# Joint gearbox for light robot arms

**Who needs it**
- Operators who build, run and repair their own light robot arms.
- A worn joint stops a cell. Their fitters must change the gearbox with hex keys, without setting bearings or teeth.

**What it is**
- A strain wave (harmonic drive) gearbox for one joint, supplied without a motor. It also carries the next link.
- 5,000 a year.

**Targets**
- Ratio 100:1.
- Input speed: 3,500 rpm mean, 6,500 rpm at most.
- Output torque: 40 N m rated, 82 N m at start and stop, 147 N m momentary.
- Tilting moment from the link: 120 N m.
- Backlash: 30 arcsec at most.
- Link seat true within 0.05 mm.
- Life: 12,000 hours at rated torque and mean speed.
- Diameter up to 100 mm; up to 32 mm between link and motor adapter; mass up to 0.9 kg.
- Indoors, in any attitude, with no grease escaping.

**What it fits**
- Link: 70 mm spigot, 2 mm high. Sixteen M3 threads on an 84 mm circle, at 0, 15, 45 and 75° in each quarter. Free pockets at 60° (anticlockwise, facing the gearbox), 7 mm across and 4 mm deep. The centre is closed, with its own face seal.
- Motor adapter: 76 mm outside, with a 70 mm recess 4 mm deep. Sixteen equally spaced M3 bolts on a 62 mm circle. Flat face with a 52 mm opening.
- Motor: 1.3 N m continuous, 3.8 N m peak, with brake. 14 mm shaft with a 5 mm key and a shoulder 5 mm behind the adapter's face. Its end plate takes two M3 screws on a 17.7 mm circle, square to the key.
- Cables pass outside.

**Who makes it**
- A precision gear and ring machining shop. Its finest gear hob is module 0.3, and its grinders do only round and flat faces.

# The design

## What the joint asks

At 70% assumed efficiency, 40 N m needs 40 / 100 / 0.7 = 0.57 N m from the motor, and 147 N m needs 2.1 N m. The motor gives 1.3 and 3.8 N m.

The harder demand is endurance. An oval cam bends the toothed tube (the flexspline) twice per turn, so 12,000 hours at 3,500 rpm means 2 × 3,500 × 60 × 12,000 = 5 billion bends. That calls for stresses below the fatigue limit.

## Where the link and the motor take hold

| Choice | Taken | Alternative | Why it loses |
|---|---|---|---|
| Flexspline | Hat, with an outward brim | Cup, with a closed floor | Bolts inside the tube sit on about a 35 mm circle and see 147 / 0.0175 = 8.4 kN. On the link's 84 mm circle they see 3.5 kN. The cup also needs an extra flange to reach that circle. |
| Output bearing | One row of crossed rollers | Two 55 × 72 × 9 mm angular contact bearings | Brim 3, shoulder 2, bearings 18, clamp ring 3 and gear 7.5 make 33.5 mm. The limit is 32 mm. |
| Outer bearing ring | Whole | Split | The link's bolts run through it, so the fitter's tightening would set the race's play. |
| Input | Solid cam on the shaft | Cam with a cross-slide coupling | The coupling adds a wearing part. The solid cam relies on a true adapter instead. |

The body stacks to 3 mm brim, 17.5 mm ring, 1 mm gap and 7.5 mm circular spline: 29 mm. A 90 mm outside diameter leaves 1.25 mm of steel outside the 3.5 mm link holes, and less at their chamfered mouths.

The adapter holds the circular spline and the brim drives the link.

## Two hundred teeth finer than the hob

Two lobes need a difference of two teeth. With 200 and 202 teeth, the ratio is 200 / 2 = 100, reversed.

With the module 0.3 hob, the circular spline's pitch diameter would be 60.6 mm. The adapter's bolt holes begin at 62 − 3.5 = 58.5 mm, so it would cut into them. I take module 0.254, a 50.8 mm flexspline pitch diameter, and cut the teeth with ring dies and broaches.

The cam lifts the teeth 0.24 mm in the balls' plane. They engage 0.28 mm deep on the long axis and clear by 0.20 mm on the short one. The tube cones as it bends, so engagement runs from about 0.23 mm at the band's inner end to 0.32 mm at the mouth.

At 147 N m the pitch line carries 147 / 0.0254 = 5.8 kN. I estimate that 60 teeth share it, which gives about 43 MPa on flanks 0.28 mm deep and 8 mm long. That sharing needs a test.

A backlash of 30 arcsec is only 0.004 mm at the pitch line, tighter than cutting alone will hold. Splines and cams are gauged in 0.004 mm classes and matched for 0 to 20 arcsec.

## A tube that bends and still carries torque

The wall is 0.3 mm. Its shear at 147 N m is 147,000 / (2π × 24.7² × 0.3) = 128 MPa, and 35 MPa at rated torque. Under the tooth roots the rim is 0.55 mm. The oval's arcs differ from the round by 0.58 mm in radius, so the curvature changes by 0.58 / 24.8² = 0.00094 per mm. That gives about 206,000 × 0.275 × 0.00094 = 53 MPa before the notch effect of the roots, and about a fifth more at the mouth.

A 0.4 mm diaphragm joins tube to brim and lets the tube cone. A 2 mm corner radius joins the two. Before release, this corner and the notched tooth roots, where bending and torque add up, must be worked out against the steel's fatigue limit.

## The oval and its bearing

A stock flexible ball bearing, 35.6 × 49.1 × 7 mm, sits under the middle of the teeth. Its ring is pressed on the cam up to 0.016 mm tight, which stretches it by 0.016 / 35.6 × 210,000 = 94 MPa.

The cam's outline is four tangent arcs, as long in all, press fit aside, as the round bore it fills. The lobes stand 0.25 mm high, to give 0.24 mm at the teeth after the plays are taken up. The grinders cannot follow an oval, so it is finish-milled, gauged and sorted.

## One row for the link's weight

Thirty-six 5 mm rollers run on a 70 mm circle, each crossed to the next. Half of them carry any tilt. The worst sees 2 × 120 / (18 × 0.707 × 0.035) = 540 N. Over 3.6 mm of flank the contact pressure is √(540 × 115,000 / (π × 3.6 × 2.5)) = 1,480 MPa, against the usual static limit of 4,000 MPa for rollers.

With both rings whole, rollers enter from the bore through a 7 mm hole in the inner ring. A plug closes it, held by a 3 mm pin. The radial share of 540 N is 380 N, which puts 27 MPa on the pin in double shear.

## Pieces and how they are made

| Piece | Material | Process | What it asks of the shape |
|---|---|---|---|
| Flexspline | 42CrMo4, tempered | Turned from tube, teeth cut by ring dies | Teeth cut while the wall is thick; bore and brim finished true to them |
| Circular spline | 42CrMo4, tempered | Turned from tube, drilled, broached | Open bore; round pilots to grind true to the teeth |
| Bearing rings | 100Cr6, 60 HRC | Forged, turned, drilled, hardened, ground | Holes and threads cut soft; relief at the foot of each race |
| Loading plug | 100Cr6, hardened | Turned, then ground pinned in its ring | Stays with that ring |
| Cam | C45 | Turned from bar, milled, broached | Keyway open at both ends |
| Separators | PA6 | Moulded | Draft both ways from the widest circle |

Rollers, flexible bearing, lip seal, O-rings, screws and pin are bought. There are no cables or hoses.

## Bolts and grease

At friction 0.15 the adapter joint needs 149 / 0.031 / 0.15 / 16 = 2.0 kN per bolt. Tilt takes up to 4 × 120 / (16 × 0.062) = 0.5 kN off the worst one, so it needs 2.5 kN. A class 12.9 M3 gives about 3.8 kN at 70% of yield; class 8.8 gives 2.25 kN, which is too little, so the buyer must be asked to use 12.9. The link joint needs 1.5 kN, and 0.4 kN more for tilt.

A 68 × 78 × 5 mm lip seal closes the bearing gap. O-rings seal the brim, the circular spline's seat and the adapter's face. The spline's own screw heads are sunk, because that face is flat. The brim's four screw heads stand 3 mm into the link's pockets.

## Building it and changing it

1. Nest the rings, feed rollers and separators, then fit plug, pin and lip seal.
2. Pass the flexspline through the bearing. Its 51.1 mm teeth clear the 51.6 mm bore.
3. Close a collet on brim and outer ring, both 90 h6, and tighten the brim screws. No spigot joins them, so the collet does the centring.
4. Press the flexible bearing on the cam and push both into the mouth.
5. Slide the circular spline over the oval teeth while turning the cam, then screw it down.

In the arm, the fitter bolts on the adapter, then the motor, fits the end plate through the open brim, and bolts up the link last from the motor side. Four M4 threads in the cam help to pull it out.

## Check against the brief

| Target | Verdict |
|---|---|
| 100:1 | Met |
| 3,500 / 6,500 rpm | To be tested for heating |
| 40 / 82 / 147 N m | Tube shear is 128 MPa, against about 500 at yield, and class 12.9 bolts hold; fatigue of the flexspline isn't shown yet; tooth sharing and tooth jump at 147 N m to be tested |
| 120 N m tilt | Static pressure acceptable; running over the plug to be tested |
| Backlash 30 arcsec | To be tested on each unit; sets are matched for 0 to 20 |
| Seat true within 0.05 mm | Met at the spigot, each unit set within 0.03; face run-out to be tested |
| 12,000 hours | Missed on catalogue figures, and still to be tested. The roller row, at an estimated 14 kN rating, gives about 50,000 hours under full tilt; flexspline and flexible bearing decide, and catalogues often give this size only 7,000 hours (L10) at rated torque and 2,000 rpm, which is 7,000 × 2,000 / 3,500 = 4,000 hours at mean speed. Before release, three times that life must come from a flexible bearing of the same size with ∛3 = 1.44 times the load rating, or the buyer must agree to a change of gearbox every 4,000 hours. The model still has the stock flexible bearing |
| 100 mm diameter, 32 mm length | Met, 90 and 29 mm |
| 0.9 kg | Met, about 0.77 kg estimated |
| No grease escaping | To be tested; the motor needs its own shaft seal, as the unit is open there |
| Change with hex keys | Met, as a whole unit |
| Link, adapter and shaft fits | Met: 70 H7 recess, 2.6 mm deep for the 2 mm spigot; 70 h6 spline, 7.5 mm wide for the 4 mm recess; 14 H7 bore with 5 mm keyway, its hub ending 5 mm behind the adapter's face; bolt circles as asked |
| 5,000 a year | Processes chosen for it; cycle times to be tested |

These weak spots remain:
- The plug interrupts the race, and its flanks lie 0.005 mm low so that they never stand proud.
- Matched splines and cams cannot be replaced singly.
- The cam can slide endwise until the motor shaft holds it. A transport stop for it isn't in the model yet.
- The end plate's M3 threads leave only 0.35 mm of steel to the shaft bore, and 0.1 mm at its chamfer. This is still open: tightening tests must show that the bore stays round, or the buyer must be asked for a wider screw circle and the hub enlarged.

design.py (build123d, millimetres) builds the pieces and their assembly, and ends with product, the parts list, where each made piece names the folder of its shop programs. Its other words: bodies: what moves as one, the first standing still; joins: how the copies of a body hold; joints: a tree, each at 0 in the pose drawn; couples: gears, screws, belts and cables; order: each copy with the way it comes from, and how far; show: about six seconds of the product at work; stands: false if it is held, hung or bolted down; mounted: what a wall, door or bench holds; hosted: borne by the machine named in part_of; part_of: the larger machine; yearly: how many are made in a year; spec: the ratings, loads, sizes and flows of such a product; aside: pushed off its place meanwhile; tolerances: datums, sizes and fits that matter, by piece.

FILE: design.py
"""Hat-type strain wave gear unit, size 20, 100:1, with a double-hub wave generator.

The motor shaft keys into an oval cam. Through a flexible ball bearing the cam bends the flexspline's 200 teeth into
the circular spline's 202 at two opposite zones, so that each input turn sets the brim back by two teeth.
A crossed roller bearing carries the brim on the circular spline, which the host holds.
"""
import math

from build123d import *


# Each ring has its axis on z, with z = 0 at its face toward the brim. A depth runs from the brim's face to the motor side.
UNIT_D = 90  # h6 on brim and outer ring, which are centred on each other by it
BODY_L = 29
BRIM_ANGLE = 9.5  # clockwise, seen from the brim
KEY_ANGLE = -38  # the keyway, and the cam's long axis
EDGE = 0.3  # usual chamfer
FINE_EDGE = 0.15
SEAM_EDGE = 0.8  # the outer ring's chamfer under the brim
RUN_OUT = 0.022  # at most, between turned or milled fits
DRILL_POINT = 140
TAP_PITCH = {3: 0.5, 4: 0.7}
SCREW, BRIM_SCREW_L = 3, 8  # ISO 4762 M3
SPLINE_SCREW_L = 10

# Gearing: such teeth are usually hobbed and shaped; they are broached, as the finest hob here is module 0.3
# In the unit the ball row, the wave bearing's outer ring and the flexspline are bent oval with the cam. They are drawn round, as
# they are made: the oval inner race stands LIFT into the balls, and the two tip circles cross by 0.04 all round
MODULE = 0.254  # 100 diametral pitch
FLEX_TEETH = 200
SPLINE_TEETH = FLEX_TEETH + 2
RATIO = FLEX_TEETH / (SPLINE_TEETH - FLEX_TEETH)
SPLINE_ANGLE = KEY_ANGLE + (BRIM_ANGLE - KEY_ANGLE) * FLEX_TEETH / SPLINE_TEETH  # teeth face gaps on the cam's long axis
# Both splines have the same double-arc tooth: a convex crown over the pitch line, a short straight, and a fully rounded root.
# The tube cones, so the mouth bears near the long axis and the band's inner end further round; tips enter 0.03 clear.
PRESSURE_ANGLE = 10  # on the pitch line; the crown leans 50 degrees at the tip
ADDENDUM, DEDENDUM, CROWN_R = 0.147, 0.3, 0.25
THINNING = 0.005  # room for the mouth's greater lift; 5 arcsec of backlash remain
MESH_LIFT = 0.24  # of the flexspline on the long axis, in the balls' plane
GAP_W = math.pi * MODULE / 2 + THINNING
FLEX_PITCH_R = MODULE * FLEX_TEETH / 2
FLEX_TIP_R = FLEX_PITCH_R + ADDENDUM
SPLINE_PITCH_R = MODULE * SPLINE_TEETH / 2
SPLINE_TIP_R = SPLINE_PITCH_R - ADDENDUM

# It is usually forged and then tempered; as no cut may follow hardening here, it is turned from tube sold at 36-40 HRC
BRIM_T = 3
RECESS_D = 70  # H7 pilot for the output flange
DIAPHRAGM_T = 0.4
RECESS_DEPTH = BRIM_T - DIAPHRAGM_T
RECESS_FILLET = 0.5
TUBE_BORE = 49.1
TUBE_WALL = 0.3
CORNER_R = 2
BAND_W = 8.5  # tooth band
BAND_RAMP = 2.5
MOUTH_LEAD, MOUTH_FLARE = 0.45, 0.2  # lead-in for the wave bearing
BRIM_PCD = 84
BOLT_HOLE = 3.5  # for the user's M3 bolts
HOLE_MOUTH = 4.2
BRIM_HOLE_ANGLES = [quarter + a for quarter in range(0, 360, 90) for a in (0, 15, 45, 75)]
BRIM_SCREW_ANGLES = [quarter + 30 for quarter in range(0, 360, 90)]

# Crossed roller bearing
RING_W = 17.5
RING_GAP = 1  # between the rings, and from the diaphragm to the inner ring
INNER_DEPTH = BRIM_T + RING_GAP
RACE_PCD = 70
RACE_DEPTH = 9.5
ROLLERS = 36
ROLLER_D, ROLLER_L = 5, 4.8
RACE_PLAY = 0.01  # as drawn; both races are gauged, and rollers of the matching size take it up
VEE = (ROLLER_D + RACE_PLAY) / math.sqrt(2)  # from the rollers' circle to the apex of either groove
RELIEF_W = 1  # grinding relief, as deep as the apex
OUTER_BORE = RACE_PCD + RING_GAP
INNER_OD = RACE_PCD - RING_GAP
INNER_BORE, INNER_BORE_L = 51.6, 13
PILOT_D, PILOT_L, PILOT_PLAY = 54, 2.5, 0.01  # seat of the circular spline, ground on both pieces
SEAL_D, SEAL_OD, SEAL_W = 68, 78, 5  # rotary shaft seal, type AS: shaft h11, seat H8
SEAT_DEPTH = SEAL_W + 0.3
LAND_FROM = 10.5  # where the seal's land begins on the inner ring
SEAL_LEAD, SEAL_STEP, SEAT_FILLET = 0.8, 1, 0.5  # lead-in, room beyond the lip, corner radius
THREAD_DEPTH, TAP_DRILL_DEPTH = 6.6, 8.1  # blind M3 holes in both rings

# Roller separator
SEPARATOR_D, SEPARATOR_H, SEPARATOR_DRAFT = 4, 0.85, 2
SEPARATOR_WEB, SADDLE_R = 1.035, 2.55  # the web is held within 0.01, which leaves the row 1.2 to 1.9 of end play
GATE_FLAT = 1.7  # from the axis; it keeps the gate's scar off the races
SEPARATOR_LEAN = 180 / ROLLERS  # it lies square to both its rollers, where their axes pass closest
SEPARATOR_R = RACE_PCD / 2 * math.cos(math.radians(SEPARATOR_LEAN)) / (1 + math.sin(math.radians(SEPARATOR_LEAN)) ** 2)

# Loading hole and plug, on the inner ring's +x, midway between two tapped holes. The hole's wall and the pin take the rollers' load.
# The plug is pinned in its ring while the race is ground, and stays with that ring.
PLUG_Z = RACE_DEPTH - INNER_DEPTH
PLUG_D, PLUG_PLAY = 7, 0.01  # a roller, tilted as it runs, needs 6.5
PLUG_EASE = 0.005  # its flanks are then lapped back, so that they never stand proud
PIN_D, PIN_L, PIN_R = 3, 12, 28.6  # ISO 8734
PIN_OVER, PIN_HOLE = 0.005, [-0.006, 0]  # middle of m6, and the hole as honed through both: 0.002 to 0.014 tight, as hard steel bears
PIN_SEAT, PIN_DRILL_D, PIN_DRILL_DEPTH = PIN_L + 0.2, 2.8, PIN_L + 0.8

# Circular spline
SPLINE_D = 70  # h6 pilot for the motor adapter
SPLINE_W = BODY_L - INNER_DEPTH - RING_W
SPLINE_L = PILOT_L + SPLINE_W
SPLINE_PCD = 62
SPLINE_HOLE_ANGLES = [(k + 0.5) * 360 / 16 for k in range(16)]
SPLINE_SCREW_ANGLES = [quarter + 45 for quarter in range(0, 360, 90)]
SINK_D, SINK_DEPTH = 6, 3.3  # for ISO 4762 M3 with a knurled head

# O-rings (bore, cord) and their face grooves (inner diameter, width, depth within 0.02), which squeeze them by a fifth
BRIM_ORING, BRIM_GROOVE = (73, 1.5), (72.9, 2.1, 1.2)
PILOT_ORING, PILOT_GROOVE = (54.5, 1), (54.3, 1.4, 0.8)
ADAPTER_ORING, ADAPTER_GROOVE = (52.5, 0.8), (53, 1.1, 0.63)  # stretched over the groove's inner wall

# Flexible ball bearing; its balls' plane lies under the middle of the teeth, and its outer ring ends 0.5 inside the mouth
WAVE_BORE, WAVE_OUTER_W, WAVE_INNER_W = 35.6, 7, 6
WAVE_DEPTH = BODY_L - 0.5 - WAVE_OUTER_W / 2
WAVE_PLAY = 0.015  # mean slip fit in the flexspline
BALL_PLAY = 0.02  # on the diameter, as sold
WAVE_PITCH_R = (WAVE_BORE + TUBE_BORE) / 4
BALLS, BALL_D = 23, 4.763  # 3/16 inch
GROOVE_R = 0.515 * BALL_D
SHOULDER_GAP = 4.1  # between the rings' shoulders
CAGE_T, CAGE_BACK, CAGE_REACH, POCKET_PLAY = 2, 0.5, 1, 0.06

# Cam with its two hubs
HUB_D, HUB_H, HUB_FILLET = 21.5, 3, 0.4
CAM_W = 7.5
REAR_HUB_H = 5.5
CAM_L = HUB_H + CAM_W + REAR_HUB_H
FLANGE_D = 43
FLANGE_T = 1  # shoulder for the bearing; it also keeps the cage on
HUB_DEPTH = WAVE_DEPTH - WAVE_INNER_W / 2 - FLANGE_T - HUB_H
SHAFT_D, BORE_EDGE = 14, 0.25  # H7, for the motor shaft
KEY_W, KEY_ACROSS = 5, 16.3  # keyway for a DIN 6885 key 5 x 5
HUB_PCD, HUB_THREAD, HUB_HOLE_ANGLES = 17.7, 3, (90, 270)  # for the motor shaft's end plate
HUB_THREAD_DEPTH, HUB_DRILL_DEPTH = 6, 7.5
CAM_PCD, CAM_THREAD, CAM_MOUTH, CAM_HOLE_ANGLES = 27, 4, 4.4, (0, 90, 180, 270)  # pulling threads
CAM_PRESS = 0.012  # cams are paired with bearings to 0.008-0.016, which stretches the thin ring by 95 MPa at most
LIFT = MESH_LIFT + (WAVE_PLAY + BALL_PLAY - CAM_PRESS) / 2  # the cam's long radius over the round one makes up for the plays
# Such an oval is usually ground; the grinder here does rounds and flats, so it is finish-milled, gauged and sorted

# The oval is four tangent arcs of 90 degrees, as long in all as the circle that it replaces
OVAL_OFFSET = LIFT / (1 - math.sqrt(0.5))
OVAL_SWELL = OVAL_OFFSET * math.sqrt(0.5)
OVAL_ARCS = [  # centre, starting direction, radius over the circle's
    ((OVAL_OFFSET, 0), -45, -OVAL_SWELL),
    ((0, -OVAL_OFFSET), 45, OVAL_SWELL),
    ((-OVAL_OFFSET, 0), 135, -OVAL_SWELL),
    ((0, OVAL_OFFSET), 225, OVAL_SWELL),
]


def polar(radius, angle, centre=(0, 0)):
    return (centre[0] + radius * math.cos(math.radians(angle)), centre[1] + radius * math.sin(math.radians(angle)))


def bolt_circle(diameter, angles):
    return [polar(diameter / 2, a) for a in angles]


def oval(radius):
    with BuildSketch() as face:
        with BuildLine():
            for centre, start, swell in OVAL_ARCS:
                CenterArc(centre, radius + swell, start, 90)
        make_face()
    return face.sketch


def tooth_gap(pitch_r, way, steps=2):
    """Points round a gap on +x: steps + 1 on a crown, 2 steps + 1 on the root, steps + 1 on the other crown. way is 1 for outer teeth and -1 for inner."""
    lean = math.radians(PRESSURE_ANGLE)
    top = math.asin(1.1 * ADDENDUM / CROWN_R + math.sin(lean))  # a little past the tips
    root_r = (GAP_W / 2 * math.cos(lean) - DEDENDUM * math.sin(lean)) / (1 - math.sin(lean))
    crown = [(GAP_W / 2 + CROWN_R * (math.cos(lean) - math.cos(a)), CROWN_R * (math.sin(a) - math.sin(lean)))
             for a in (top + (lean - top) * k / steps for k in range(steps + 1))]
    root = [(root_r * math.cos(a), root_r * (1 - math.sin(a)) - DEDENDUM) for a in (lean + (math.pi / 2 - lean) * k / steps for k in range(steps + 1))]
    side = crown + root
    return [polar(pitch_r + way * height, math.degrees(half / pitch_r)) for half, height in [(-w, h) for w, h in side] + side[-2::-1]]


def gap_section(pitch_r, way):
    p = tooth_gap(pitch_r, way)
    with BuildSketch() as gap:
        with BuildLine():
            ThreePointArc(p[0], p[1], p[2])
            Line(p[2], p[3])
            ThreePointArc(p[3], p[5], p[7])
            Line(p[7], p[8])
            ThreePointArc(p[8], p[9], p[10])
            Line(p[10], p[0])
        make_face()
    return gap.sketch


def tapped_hole(thread, depth, drill_depth, mouth):
    """What countersink, tap and drill take out, from z = 0 downward."""
    major, core = thread / 2, (thread - TAP_PITCH[thread]) / 2
    point = core / math.tan(math.radians(DRILL_POINT / 2))
    rim = [(mouth / 2, 0), (major, major - mouth / 2)] if mouth > thread else [(major, 0)]
    with BuildPart() as hole:
        with BuildSketch(Plane.XZ):
            Polygon((0, 0), (0, -drill_depth - point), (core, -drill_depth), (core, -depth), (major, -depth), *rim[::-1], align=None)
        revolve(axis=Axis.Z)
    return hole.part


def facing_brim(points, z=0):
    return [Location((x, y, z), (180, 0, 0)) for x, y in points]


def facing_motor(points, z):
    return [Location((x, y, z)) for x, y in points]


def face_groove(groove, floor):
    """The section of an O-ring groove, from z = floor upward."""
    inner, width, depth = groove
    return Pos(inner / 2, floor) * Rectangle(width, depth, align=Align.MIN, mode=Mode.PRIVATE)


def make_flexspline():
    """Brim, diaphragm, thin tube and tooth band in one piece; a tooth lies on +x."""
    rim, recess, bore, skin = UNIT_D / 2, RECESS_D / 2, TUBE_BORE / 2, TUBE_BORE / 2 + TUBE_WALL
    band, gap = BODY_L - BAND_W, gap_section(FLEX_PITCH_R, 1)
    with BuildPart() as flexspline:
        with BuildSketch(Plane.XZ) as section:
            Polygon((recess + EDGE, 0), (rim - EDGE, 0), (rim, EDGE), (rim, BRIM_T - FINE_EDGE), (rim - FINE_EDGE, BRIM_T),
                    (skin, BRIM_T), (skin, band - BAND_RAMP), (FLEX_TIP_R, band),
                    (FLEX_TIP_R, BODY_L - EDGE), (FLEX_TIP_R - EDGE, BODY_L), (bore + MOUTH_FLARE, BODY_L), (bore, BODY_L - MOUTH_LEAD),
                    (bore, RECESS_DEPTH), (recess, RECESS_DEPTH), (recess, EDGE), align=None)
            for corner, radius in (((bore, RECESS_DEPTH), CORNER_R), ((skin, BRIM_T), CORNER_R - TUBE_WALL), ((recess, RECESS_DEPTH), RECESS_FILLET)):
                fillet(section.vertices().sort_by_distance(corner)[0], radius)
        revolve(axis=Axis.Z)
        with Locations(facing_brim(bolt_circle(BRIM_PCD, BRIM_HOLE_ANGLES + BRIM_SCREW_ANGLES))):
            CounterSinkHole(BOLT_HOLE / 2, HOLE_MOUTH / 2, BRIM_T, 90)
        with BuildSketch(Plane.XY.offset(band - BAND_RAMP)):
            with PolarLocations(0, FLEX_TEETH, 180 / FLEX_TEETH):
                add(gap)
        extrude(amount=BAND_RAMP + BAND_W, mode=Mode.SUBTRACT)
    return flexspline.part


def make_circular_spline():
    """The rigid internal gear, with a tooth gap on +x"""
    rim, pilot, bore = SPLINE_D / 2, (PILOT_D - PILOT_PLAY) / 2, SPLINE_TIP_R
    gap = gap_section(SPLINE_PITCH_R, -1)
    with BuildPart() as spline:
        with BuildSketch(Plane.XZ):
            Polygon((bore + EDGE, 0), (pilot - EDGE, 0), (pilot, EDGE), (pilot, PILOT_L), (rim - EDGE, PILOT_L), (rim, PILOT_L + EDGE),
                    (rim, SPLINE_L - EDGE), (rim - EDGE, SPLINE_L), (bore + EDGE, SPLINE_L), (bore, SPLINE_L - EDGE), (bore, EDGE), align=None)
            add(face_groove(PILOT_GROOVE, PILOT_L), mode=Mode.SUBTRACT)
            add(face_groove(ADAPTER_GROOVE, SPLINE_L - ADAPTER_GROOVE[2]), mode=Mode.SUBTRACT)
        revolve(axis=Axis.Z)
        with Locations(facing_motor(bolt_circle(SPLINE_PCD, SPLINE_HOLE_ANGLES), SPLINE_L)):
            CounterSinkHole(BOLT_HOLE / 2, HOLE_MOUTH / 2, SPLINE_W, 90)
        with Locations(facing_motor(bolt_circle(SPLINE_PCD, SPLINE_SCREW_ANGLES), SPLINE_L)):
            CounterBoreHole(BOLT_HOLE / 2, SINK_D / 2, SINK_DEPTH, SPLINE_W)
        with BuildSketch():
            with PolarLocations(0, SPLINE_TEETH):
                add(gap)
        extrude(amount=SPLINE_L, mode=Mode.SUBTRACT)
    return spline.part


def race(side, z, land):
    """A V groove with its relief, from the brim's side to the motor's; side is 1 in the outer ring and -1 in the inner."""
    apex = RACE_PCD / 2 + side * VEE
    mouth, neck = abs(apex - land), apex - side * RELIEF_W / 2
    return [(land, z - mouth), (neck, z - RELIEF_W / 2), (apex, z - RELIEF_W / 2), (apex, z + RELIEF_W / 2), (neck, z + RELIEF_W / 2), (land, z + mouth)]


def make_outer_ring():
    rim, bore, seat = UNIT_D / 2, OUTER_BORE / 2, SEAL_OD / 2
    floor, step = RING_W - SEAT_DEPTH, (bore + seat) / 2
    with BuildPart() as ring:
        with BuildSketch(Plane.XZ) as section:
            Polygon((bore, 0), (rim - SEAM_EDGE, 0), (rim, SEAM_EDGE), (rim, RING_W - EDGE), (rim - EDGE, RING_W),
                    (seat + EDGE, RING_W), (seat, RING_W - SEAL_LEAD), (seat, floor), (step, floor), (step, floor - SEAL_STEP), (bore, floor - SEAL_STEP),
                    *race(1, RACE_DEPTH - BRIM_T, bore)[::-1], align=None)
            fillet([section.vertices().sort_by_distance(corner)[0] for corner in ((seat, floor), (step, floor - SEAL_STEP))], SEAT_FILLET)
            add(face_groove(BRIM_GROOVE, 0), mode=Mode.SUBTRACT)
        revolve(axis=Axis.Z)
        bolts = bolt_circle(BRIM_PCD, BRIM_HOLE_ANGLES)
        with Locations(facing_brim(bolts) + facing_motor(bolts, RING_W)):
            CounterSinkHole(BOLT_HOLE / 2, BOLT_HOLE / 2 + FINE_EDGE, RING_W / 2, 90)
        with Locations(facing_brim(bolt_circle(BRIM_PCD, BRIM_SCREW_ANGLES))):
            add(tapped_hole(SCREW, THREAD_DEPTH, TAP_DRILL_DEPTH, SCREW + EDGE), mode=Mode.SUBTRACT)
    return ring.part


def make_inner_ring():
    """Race, seal land, the circular spline's seat and threads, and the loading hole with its pin's seat"""
    rim, land, bore, seat = INNER_OD / 2, SEAL_D / 2, INNER_BORE / 2, PILOT_D / 2
    pin, drill = PIN_D / 2, PIN_DRILL_D / 2
    with BuildPart() as ring:
        with BuildSketch(Plane.XZ):
            Polygon((bore + EDGE, 0), (rim - EDGE, 0), (rim, EDGE), *race(-1, PLUG_Z, rim), (rim, LAND_FROM - (rim - land)), (land, LAND_FROM),
                    (land, RING_W - SEAL_LEAD), (land - EDGE, RING_W), (seat + EDGE, RING_W), (seat, RING_W - EDGE),
                    (seat, INNER_BORE_L + seat - bore), (bore, INNER_BORE_L), (bore, EDGE), align=None)
        revolve(axis=Axis.Z)
        with Locations(facing_motor(bolt_circle(SPLINE_PCD, SPLINE_HOLE_ANGLES + SPLINE_SCREW_ANGLES), RING_W)):
            add(tapped_hole(SCREW, THREAD_DEPTH, TAP_DRILL_DEPTH, SCREW + EDGE), mode=Mode.SUBTRACT)
        with BuildSketch(Plane.YZ):
            with Locations((0, PLUG_Z)):
                Circle(PLUG_D / 2)
        extrude(amount=RACE_PCD / 2, mode=Mode.SUBTRACT)
        with BuildSketch(Plane.XZ.shift_origin((PIN_R, 0, 0))):
            Polygon((0, 0), (pin + EDGE, 0), (pin, EDGE), (pin, PIN_SEAT), (drill, PIN_SEAT), (drill, PIN_DRILL_DEPTH), (0, PIN_DRILL_DEPTH), align=None)
        revolve(axis=Axis((PIN_R, 0, 0), (0, 0, 1)), mode=Mode.SUBTRACT)
    return ring.part


def make_loading_plug():
    """It carries both flanks of the inner race across the loading hole; its origin is the ring's"""
    rim, bore, radius = INNER_OD / 2, INNER_BORE / 2, (PLUG_D - PLUG_PLAY) / 2
    groove = [(r - PLUG_EASE * math.sqrt(2), z) for r, z in race(-1, PLUG_Z, rim)]
    with BuildPart() as plug:
        with BuildSketch(Plane.XY.offset(PLUG_Z)):
            Polygon((bore, 0), (rim, 0), (rim, radius - EDGE), (rim - EDGE, radius), (bore + EDGE, radius), (bore, radius - EDGE), align=None)
        revolve(axis=Axis((0, 0, PLUG_Z), (1, 0, 0)))
        with BuildSketch(Plane.XZ):
            Polygon(*groove, (groove[0][0] + PLUG_D, PLUG_Z + PLUG_D), (groove[0][0] + PLUG_D, PLUG_Z - PLUG_D), align=None)
        revolve(axis=Axis.Z, mode=Mode.SUBTRACT)
        with Locations(facing_brim([(PIN_R, 0)])):
            Hole(PIN_D / 2, PIN_L)
    return plug.part


def make_dowel_pin():
    """ISO 8734; the end that is struck lies on z = 0."""
    radius, lead = (PIN_D + PIN_OVER) / 2, PIN_D / 6
    with BuildPart() as pin:
        with BuildSketch(Plane.XZ) as section:
            Polygon((0, 0), (radius, 0), (radius, PIN_L - lead), (radius - lead * math.tan(math.radians(15)), PIN_L), (0, PIN_L), align=None)
            fillet(section.vertices().sort_by_distance((radius, 0))[0], 0.08 * PIN_D)
        revolve(axis=Axis.Z)
    return pin.part


def make_separator():
    """A drafted disc with two crossed saddles, one for each of its rollers."""
    end = SEPARATOR_D / 2 - SEPARATOR_H * math.tan(math.radians(SEPARATOR_DRAFT))
    with BuildPart() as separator:
        with BuildSketch(Plane.XZ):
            Polygon((0, -SEPARATOR_H), (end, -SEPARATOR_H), (SEPARATOR_D / 2, 0), (end, SEPARATOR_H), (0, SEPARATOR_H), align=None)
        revolve(axis=Axis.Z)
        saddle = SEPARATOR_WEB / 2 + SADDLE_R
        with Locations(Location((0, 0, saddle), (0, 90, 0)), Location((0, 0, -saddle), (90, 0, 0))):
            Cylinder(SADDLE_R, 2 * SEPARATOR_D, mode=Mode.SUBTRACT)
        split(bisect_by=Plane.YZ.offset(GATE_FLAT), keep=Keep.BOTTOM)
    return separator.part


def make_cam():
    """The keyway lies on +x, the oval's long axis."""
    hub, bore, flange, back = HUB_D / 2, SHAFT_D / 2, FLANGE_D / 2, HUB_H + CAM_W
    seat = HUB_H + FLANGE_T
    with BuildPart() as cam:
        with BuildSketch(Plane.XY.offset(seat)):
            add(oval((WAVE_BORE + CAM_PRESS) / 2))
        extrude(amount=back - seat)
        chamfer(cam.edges().group_by(Axis.Z)[-1], EDGE)
        with BuildSketch(Plane.XZ) as section:
            Polygon((0, 0), (hub - FINE_EDGE, 0), (hub, FINE_EDGE), (hub, HUB_H), (flange - FINE_EDGE, HUB_H), (flange, HUB_H + FINE_EDGE),
                    (flange, seat), (hub, seat), (hub, CAM_L - EDGE), (hub - EDGE, CAM_L), (0, CAM_L), align=None)
            fillet(section.vertices().sort_by_distance((hub, HUB_H))[0], HUB_FILLET)
        revolve(axis=Axis.Z)
        with Locations(facing_motor([(0, 0)], CAM_L)):
            CounterSinkHole(bore, bore + EDGE, CAM_L, 90)
        with Locations(facing_brim([(0, 0)])):
            CounterSinkHole(bore, bore + BORE_EDGE, HUB_H, 90)
        with BuildSketch():
            Rectangle(KEY_ACROSS - bore, KEY_W, align=(Align.MIN, Align.CENTER))
        extrude(amount=CAM_L, mode=Mode.SUBTRACT)
        with Locations(facing_brim(bolt_circle(HUB_PCD, HUB_HOLE_ANGLES))):
            add(tapped_hole(HUB_THREAD, HUB_THREAD_DEPTH, HUB_DRILL_DEPTH, HUB_THREAD), mode=Mode.SUBTRACT)
        with Locations(facing_brim(bolt_circle(CAM_PCD, CAM_HOLE_ANGLES), HUB_H)):
            CounterSinkHole(CAM_THREAD / 2, CAM_MOUTH / 2, CAM_W, 90)
    return cam.part


def wave_ring_section(seat_r, side, width):
    """Radius along x, with the balls' plane on y = 0; side is 1 for the outer ring and -1 for the inner."""
    shoulder = WAVE_PITCH_R + side * SHOULDER_GAP / 2
    with BuildSketch() as section:
        with Locations(((seat_r + shoulder) / 2, 0)):
            Rectangle(abs(seat_r - shoulder), width)
        chamfer(section.vertices(), EDGE)
        with Locations((WAVE_PITCH_R + side * (BALL_D / 2 + BALL_PLAY / 4 - GROOVE_R), 0)):
            Circle(GROOVE_R, mode=Mode.SUBTRACT)
    return section.sketch


def make_wave_inner_ring():
    """Oval, as it sits on the cam."""
    section = wave_ring_section(WAVE_BORE / 2, -1, WAVE_INNER_W)
    with BuildPart() as ring:
        for centre, start, swell in OVAL_ARCS:
            plane = Plane(polar(swell, start, centre), x_dir=polar(1, start), z_dir=polar(1, start - 90))
            revolve(plane * section, Axis(centre, (0, 0, 1)), 90)
    return ring.part


def make_wave_outer_ring():
    section = wave_ring_section((TUBE_BORE - WAVE_PLAY) / 2, 1, WAVE_OUTER_W)
    with BuildPart() as ring:
        revolve(Plane.XZ * section, Axis.Z)
    return ring.part


def make_wave_ball():
    with BuildPart() as ball:
        Sphere(BALL_D / 2)
    return ball.part


def make_wave_cage():
    """A snap cage: its back lies behind the cam's flange, and its horns reach past the balls' middle."""
    with BuildPart() as cage:
        with BuildSketch(Plane.XY.offset(-BALL_D / 2 - CAGE_BACK)):
            Circle(WAVE_PITCH_R + CAGE_T / 2)
            Circle(WAVE_PITCH_R - CAGE_T / 2, mode=Mode.SUBTRACT)
        extrude(amount=BALL_D / 2 + CAGE_BACK + CAGE_REACH)
        with PolarLocations(WAVE_PITCH_R, BALLS):
            Sphere(BALL_D / 2 + POCKET_PLAY, mode=Mode.SUBTRACT)
    return cage.part


def make_roller():
    with BuildPart() as roller:
        Cylinder(ROLLER_D / 2, ROLLER_L)
        chamfer(roller.edges().filter_by(GeomType.CIRCLE), EDGE)
    return roller.part


def make_lip_seal():
    """Case, sprung lip and dust lip as they sit on the shaft; the open side, at z = 0, faces the rollers."""
    shaft, height = SEAL_D / 2, (SEAL_OD - SEAL_D) / 2
    outline = [(0.78, 0), (0.9, 0), (1, 0.12), (1, 0.92), (0.94, 1), (0.2, 1), (0, 0.96), (0, 0.92), (0.17, 0.76), (0.17, 0.62),
               (0, 0.3), (0.2, 0.08), (0.36, 0.08), (0.33, 0.5), (0.36, 0.76), (0.78, 0.76)]
    with BuildPart() as seal:
        with BuildSketch(Plane.XZ):
            Polygon(*[(shaft + a * height, b * SEAL_W) for a, b in outline], align=None)
            with Locations((shaft + 0.42 * height, 0.33 * SEAL_W)):
                Circle(0.13 * SEAL_W)  # garter spring
        revolve(axis=Axis.Z)
    return seal.part


def make_o_ring(bore, cord):
    with BuildPart() as ring:
        Torus((bore + cord) / 2, cord / 2)
    return ring.part


def make_cap_screw(length):
    """ISO 4762 M3, with a knurled head."""
    head, socket, ribs = 5.5, 2.5, 36
    with BuildPart() as screw:
        Cylinder(head / 2, SCREW, align=(Align.CENTER, Align.CENTER, Align.MIN))
        fillet(screw.edges().group_by(Axis.Z)[-1], SCREW / 6)
        with BuildSketch():
            with PolarLocations(head / 2, ribs):
                RegularPolygon(SCREW / 30, 4)
        extrude(amount=0.75 * SCREW, mode=Mode.SUBTRACT)
        Cylinder(SCREW / 2, length, align=(Align.CENTER, Align.CENTER, Align.MAX))
        chamfer(screw.edges().group_by(Axis.Z)[0], 0.12 * SCREW)
        with BuildSketch(Plane.XY.offset(SCREW)):
            RegularPolygon(socket / 2, 6, major_radius=False)
        extrude(amount=-0.55 * SCREW, mode=Mode.SUBTRACT)
    return screw.part


def station(depth, angle=0.0):
    """A place on the gear's axis, which runs along y."""
    return Location((0, depth, UNIT_D / 2), (-90, 0, 0)) * Rot(Z=angle)


def roller_angle(k):
    """Roller 0 goes in first and is pushed furthest, the last stays under the plug; the halves are the separators."""
    return 360 * (ROLLERS - 1 - k) / ROLLERS


if __name__ == "__main__":
    brim_screw, spline_screw = make_cap_screw(BRIM_SCREW_L), make_cap_screw(SPLINE_SCREW_L)
    roller, separator, ball = make_roller(), make_separator(), make_wave_ball()
    wave = station(WAVE_DEPTH, KEY_ANGLE)
    between_rollers = [Location((SEPARATOR_R, 0, 0), (SEPARATOR_LEAN * (-1) ** k, 90 * k + 45, 0)) * Rot(X=-90) for k in range(ROLLERS)]
    assembly = Compound(children=[
        station(BODY_L - SPLINE_L, SPLINE_ANGLE) * make_circular_spline(),  # Circular spline-1
        station(INNER_DEPTH, SPLINE_ANGLE) * make_inner_ring(),  # Bearing inner ring-1
        station(INNER_DEPTH, SPLINE_ANGLE) * make_loading_plug(),  # Loading plug-1
        station(INNER_DEPTH, SPLINE_ANGLE) * Pos(PIN_R, 0) * make_dowel_pin(),  # Plug pin-1
        *[station(BODY_L - SINK_DEPTH, SPLINE_ANGLE + a) * Pos(SPLINE_PCD / 2, 0) * spline_screw for a in SPLINE_SCREW_ANGLES],  # Spline screw, thread lock
        station(BODY_L - SPLINE_W + PILOT_GROOVE[2] / 2) * make_o_ring(*PILOT_ORING),  # Pilot O-ring-1
        station(BODY_L - ADAPTER_GROOVE[2] + ADAPTER_ORING[1] / 2) * make_o_ring(*ADAPTER_ORING),  # Adapter O-ring-1
        *[station(RACE_DEPTH, SPLINE_ANGLE + roller_angle(k)) * Pos(RACE_PCD / 2, 0) * Rot(Y=90 * k - 45) * roller for k in range(ROLLERS)],  # Roller
        *[station(RACE_DEPTH, SPLINE_ANGLE + roller_angle(k + 0.5)) * place * separator for k, place in enumerate(between_rollers)],  # Roller separator
        station(BRIM_T, BRIM_ANGLE) * make_outer_ring(),  # Bearing outer ring-1
        station(BRIM_T + RING_W - SEAT_DEPTH) * make_lip_seal(),  # Lip seal-1
        station(BRIM_T + BRIM_GROOVE[2] / 2) * make_o_ring(*BRIM_ORING),  # Brim O-ring-1
        station(0, BRIM_ANGLE) * make_flexspline(),  # Flexspline-1
        *[station(0, BRIM_ANGLE + a) * Location((BRIM_PCD / 2, 0, 0), (180, 0, 0)) * brim_screw for a in BRIM_SCREW_ANGLES],  # Brim screw, thread lock
        station(HUB_DEPTH, KEY_ANGLE) * make_cam(),  # Wave generator cam-1
        wave * make_wave_inner_ring(),  # Wave bearing inner ring-1
        wave * make_wave_outer_ring(),  # Wave bearing outer ring-1
        wave * make_wave_cage(),  # Wave bearing cage-1
        *[wave * place * ball for place in PolarLocations(WAVE_PITCH_R, BALLS)],  # Wave bearing ball
    ])


def copies(piece, count):
    return [f"{piece}-{k + 1}" for k in range(count)]


AXIS = {"at": [0, RACE_DEPTH, UNIT_D / 2], "axis": [0, 1, 0]}
BRIM_SIDE, MOTOR_SIDE = [0, -1, 0], [0, 1, 0]
WAVE_BEARING = f"flexible ball bearing {WAVE_BORE} x {TUBE_BORE} x {WAVE_OUTER_W} for size 20 strain wave gears"
BRIM_SCREWS = copies("Brim screw, thread lock", len(BRIM_SCREW_ANGLES))
BALL_SET = ["Wave bearing cage-1", *copies("Wave bearing ball", BALLS)]
WAVE_PARTS = ["Wave bearing inner ring-1", "Wave bearing outer ring-1", *BALL_SET]


def across(travel, angle):
    """A move square to the axis, at that angle to the loading hole."""
    x, z = polar(travel, -SPLINE_ANGLE - angle)
    return [x, 0, z]


THROUGH_HOLE = [across(2 * PLUG_D, 180), [0, -2 * PLUG_D, 0]]


def fed_in(copy, k):
    """From the bore straight through the loading hole into the groove, then round to its place."""
    return {"put": [copy], "turn": {**AXIS, "angle": -roller_angle(k)}, "path": THROUGH_HOLE}


def turned(turns, seconds):
    """The input goes to so many turns; balls and rollers orbit at their rolling speeds."""
    cam = 360 * turns
    brim, inner_share = -cam / RATIO, (1 - BALL_D / (2 * WAVE_PITCH_R)) / 2
    outer_share = (1 + ROLLER_D * math.sqrt(0.5) / RACE_PCD) / 2
    return {"move": {"input": cam, "ball orbit": cam * inner_share + brim * (1 - inner_share), "roller orbit": brim * outer_share}, "seconds": seconds}


product = {
    "name": "Strain wave gear unit (harmonic drive), hat type, size 20, 100:1",
    "yearly": 5000,
    "part_of": "robot joint",
    "stands": False,
    "mounted": ["Circular spline-1"],
    "pieces": {
        "Flexspline": {"folder": "flexspline", "material": "alloy steel 42CrMo4", "finish": "grey steel"},
        "Circular spline": {"folder": "circular_spline", "material": "alloy steel 42CrMo4", "finish": "grey steel"},
        "Bearing outer ring": {"folder": "outer_ring", "material": "bearing steel 100Cr6", "finish": "ground steel"},
        "Bearing inner ring": {"folder": "inner_ring", "material": "bearing steel 100Cr6", "finish": "ground steel"},
        "Loading plug": {"folder": "loading_plug", "material": "bearing steel 100Cr6", "finish": "ground steel"},
        "Roller separator": {"folder": "separator", "material": "PA6", "finish": "ivory plastic"},
        "Wave generator cam": {"folder": "cam", "material": "steel C45", "finish": "bright steel"},
        "Roller": {"bought": f"cylindrical bearing roller {ROLLER_D} x {ROLLER_L}, grade G2", "material": "bearing steel", "finish": "ground steel", "grams": 0.72},
        "Wave bearing inner ring": {"bought": WAVE_BEARING, "material": "bearing steel", "finish": "ground steel", "grams": 6.4},
        "Wave bearing outer ring": {"bought": WAVE_BEARING, "material": "bearing steel", "finish": "ground steel", "grams": 10.2},
        "Wave bearing ball": {"bought": WAVE_BEARING, "material": "bearing steel", "finish": "chrome", "grams": 0.44},
        "Wave bearing cage": {"bought": WAVE_BEARING, "material": "PA6-GF30", "finish": "#2b2118 plastic", "grams": 0.6},
        "Lip seal": {"bought": f"rotary shaft seal {SEAL_D} x {SEAL_OD} x {SEAL_W}, type AS, nbr", "material": "rubber NBR", "finish": "black rubber", "grams": 9},
        "Brim O-ring": {"bought": "ORING {}x{}".format(*BRIM_ORING), "material": "rubber NBR"},
        "Pilot O-ring": {"bought": "ORING {}x{}".format(*PILOT_ORING), "material": "rubber NBR"},
        "Adapter O-ring": {"bought": "ORING {}x{}".format(*ADAPTER_ORING), "material": "rubber NBR"},
        "Brim screw, thread lock": {"bought": f"ISO4762 M{SCREW}x{BRIM_SCREW_L}", "finish": "blackened steel"},
        "Spline screw, thread lock": {"bought": f"ISO4762 M{SCREW}x{SPLINE_SCREW_L}", "finish": "blackened steel"},
        "Plug pin": {"bought": f"hardened dowel pin {PIN_D} m6 x {PIN_L}, steel, ISO 8734", "material": "hardened steel, 60 HRC", "finish": "ground steel", "grams": 0.67},
    },
    "bodies": {
        "fixed": ["Circular spline-1", "Bearing inner ring-1"],
        # The wave bearing's outer ring is a slip fit, and only the oval's pressure makes it turn with the flexspline
        "output": ["Flexspline-1", "Bearing outer ring-1", "Lip seal-1", "Brim O-ring-1", "Wave bearing outer ring-1", *BRIM_SCREWS],
        "roller set": copies("Roller", ROLLERS) + copies("Roller separator", ROLLERS),
        "input": ["Wave generator cam-1", "Wave bearing inner ring-1"],
        "ball set": BALL_SET,
    },
    "joins": [
        ["Lip seal-1", "Bearing outer ring-1", "press"],  # its rubber case is sold oversize and drawn as fitted
        ["Adapter O-ring-1", "Circular spline-1", "press"],  # its stretch and grease keep it in the groove
        ["Wave bearing inner ring-1", "Wave generator cam-1", "press"],
        ["Plug pin-1", "Bearing inner ring-1", "press"],
        ["Plug pin-1", "Loading plug-1", "press"],
    ],
    # The unit is sold without a motor: no drives, cables or boards. The host's motor shaft centres the cam and holds it endwise.
    "joints": [
        {"name": "input", "type": "hinge", "on": "fixed", "moves": "input", **AXIS, "hosted": True},
        {"name": "output", "type": "hinge", "on": "fixed", "moves": "output", **AXIS},
        {"name": "roller orbit", "type": "hinge", "on": "fixed", "moves": "roller set", **AXIS},
        {"name": "ball orbit", "type": "hinge", "on": "fixed", "moves": "ball set", **AXIS},
    ],
    # The teeth that mesh are the flexspline's and the circular spline's; the inner ring drives them through balls and outer ring
    "couples": [
        {"follows": "output", "drive": "input", "ratio": -1 / RATIO, "between": ["Flexspline-1", "Wave bearing inner ring-1"]},
    ],
    # Rollers, teeth and wave bearing are greased as they go in. Splines are measured over pins and cams across their lobes, in
    # classes of 0.004 (10 arcsec of backlash); the three are picked as a set for 0 to 20 arcsec, and stay together.
    "order": [
        {"put": ["Bearing inner ring-1"]},
        {"put": ["Bearing outer ring-1"], "from": BRIM_SIDE, "travel": 25},
        *[fed_in(f"{piece}-{k + 1}", k + behind) for k in range(ROLLERS - 1) for piece, behind in (("Roller", 0), ("Roller separator", 0.5))],
        fed_in(f"Roller separator-{ROLLERS}", ROLLERS - 0.5),
        # The row's end play, gathered at the hole, lets the last roller pass the separators' horns.
        {"put": [f"Roller-{ROLLERS}"], "path": THROUGH_HOLE,
         "aside": {f"Roller separator-{ROLLERS - 1}": across(0.6, 90 + SEPARATOR_LEAN), f"Roller separator-{ROLLERS}": across(0.6, -90 - SEPARATOR_LEAN)}},
        {"put": ["Loading plug-1"], "path": THROUGH_HOLE},  # its groove takes the last roller, which turns it true
        {"put": ["Plug pin-1"], "from": BRIM_SIDE, "travel": 16},
        {"put": ["Lip seal-1"], "from": MOTOR_SIDE, "travel": 10},  # over a fitting sleeve
        {"put": ["Brim O-ring-1"], "from": BRIM_SIDE, "travel": 6},
        # The outer ring stands in a centring collet whose bore rises past the seam: it takes the brim by its chamfer and closes on
        # both 90 h6 diameters. It opens only when the screws are tight; the output pilot must then run true within 0.03.
        {"put": ["Flexspline-1"], "from": BRIM_SIDE, "travel": 32},
        {"put": BRIM_SCREWS, "from": BRIM_SIDE, "travel": 12},
        # The wave bearing is bought round and springs oval on the cam's lead-in
        {"group": "wave generator", "steps": [{"put": ["Wave generator cam-1"]}, {"put": WAVE_PARTS, "from": MOTOR_SIDE, "travel": 14}]},
        # The mouth still stands free, and the two lead-ins bend it oval; the pusher stops on the mouth's end.
        {"put": ["@wave generator"], "from": MOTOR_SIDE, "travel": 16},
        # The circular spline slides over teeth that already lie as they do in mesh, while the cam is turned slowly.
        {"group": "spline", "steps": [{"put": ["Circular spline-1"]}, {"put": ["Pilot O-ring-1"], "from": BRIM_SIDE, "travel": 8}]},
        {"put": ["@spline"], "from": MOTOR_SIDE, "travel": 18},
        {"put": copies("Spline screw, thread lock", len(SPLINE_SCREW_ANGLES)), "from": MOTOR_SIDE, "travel": 16},
        {"put": ["Adapter O-ring-1"], "from": MOTOR_SIDE, "travel": 8},
    ],
    "show": [turned(2, 1.5), turned(50, 3), turned(0, 2)],
    # Teeth run true within 0.01 to their spline's bore or pilots, and both races within 0.006 to their ring's ground faces.
    "tolerances": {
        "Flexspline": {"datums": [[UNIT_D / 2 - 6, 0, BRIM_T], [UNIT_D / 2, 0, 1.5]],
                       "features": [{"at": [UNIT_D / 2, 0, 1.5], "size": "h6"}, {"at": [RECESS_D / 2, 0, 1], "size": "H7", "position": RUN_OUT},
                                    {"at": [TUBE_BORE / 2, 0, WAVE_DEPTH], "size": [-0.009, 0.009], "position": RUN_OUT, "ra": 0.8},
                                    {"at": [TUBE_BORE / 2 + TUBE_WALL, 0, BODY_L / 3], "size": "js7", "position": RUN_OUT, "ra": 0.8},
                                    {"at": [RECESS_D / 2 - 4, 0, RECESS_DEPTH], "place": 0.02, "ra": 0.8}]},
        "Circular spline": {"datums": [[SPLINE_D / 2 - 1, 0, PILOT_L], [(PILOT_D - PILOT_PLAY) / 2, 0, 1.5]],
                            "features": [{"at": [(PILOT_D - PILOT_PLAY) / 2, 0, 1.5], "size": "js5"},
                                         {"at": [SPLINE_D / 2, 0, 6], "size": "h6", "position": 0.01}]},
        "Bearing inner ring": {"datums": [[SPLINE_PCD / 2, 0, RING_W], [PILOT_D / 2, 0, RING_W - 2]],
                               "features": [{"at": [PILOT_D / 2, 0, RING_W - 2], "size": "H5"}, {"at": [SEAL_D / 2, 0, RING_W - 3], "size": "h11", "ra": 0.4},
                                            {"at": [PIN_R, PLUG_D / 2, PLUG_Z], "size": "H5"}, {"at": [PIN_R + PIN_D / 2, 0, PIN_L - 1], "size": PIN_HOLE}]},
        "Loading plug": {"datums": [[INNER_BORE / 2, 0, PLUG_Z], [PIN_R, (PLUG_D - PLUG_PLAY) / 2, PLUG_Z]],
                         "features": [{"at": [PIN_R, (PLUG_D - PLUG_PLAY) / 2, PLUG_Z], "size": [0, 0.006]},
                                      {"at": [PIN_R + PIN_D / 2, 0, PLUG_Z], "size": PIN_HOLE}]},
        "Bearing outer ring": {"datums": [[UNIT_D / 2 - 5.5, 0, 0], [UNIT_D / 2, 0, RING_W / 2]],
                               "features": [{"at": [UNIT_D / 2, 0, RING_W / 2], "size": "h6"}, {"at": [SEAL_OD / 2, 0, RING_W - 2], "size": "H8"}]},
        "Wave generator cam": {"datums": [[0, -HUB_D / 2 + 2, CAM_L], [-SHAFT_D / 2, 0, CAM_L / 2]],
                               "features": [{"at": [-SHAFT_D / 2, 0, CAM_L / 2], "size": "H7", "ra": 0.8},
                                            *[{"at": [*polar((WAVE_BORE + CAM_PRESS) / 2 + swell, start + 45, centre), HUB_H + CAM_W / 2],
                                               "size": [-0.013, 0.013], "position": RUN_OUT, "ra": 0.8} for centre, start, swell in OVAL_ARCS]]},
    },
    "spec": {
        "grams": 770,
        "size": [UNIT_D, None, UNIT_D],
        "rpm": 3500,  # mean input speed; 6,500 at most
        "mates": [["Flexspline-1", f"PCD {BRIM_PCD}"], ["Circular spline-1", f"PCD {SPLINE_PCD}"]],
        "loads": [{"joint": "output", "newton_metres": 147}],  # momentary; 40 rated, 82 at start and stop
    },
}
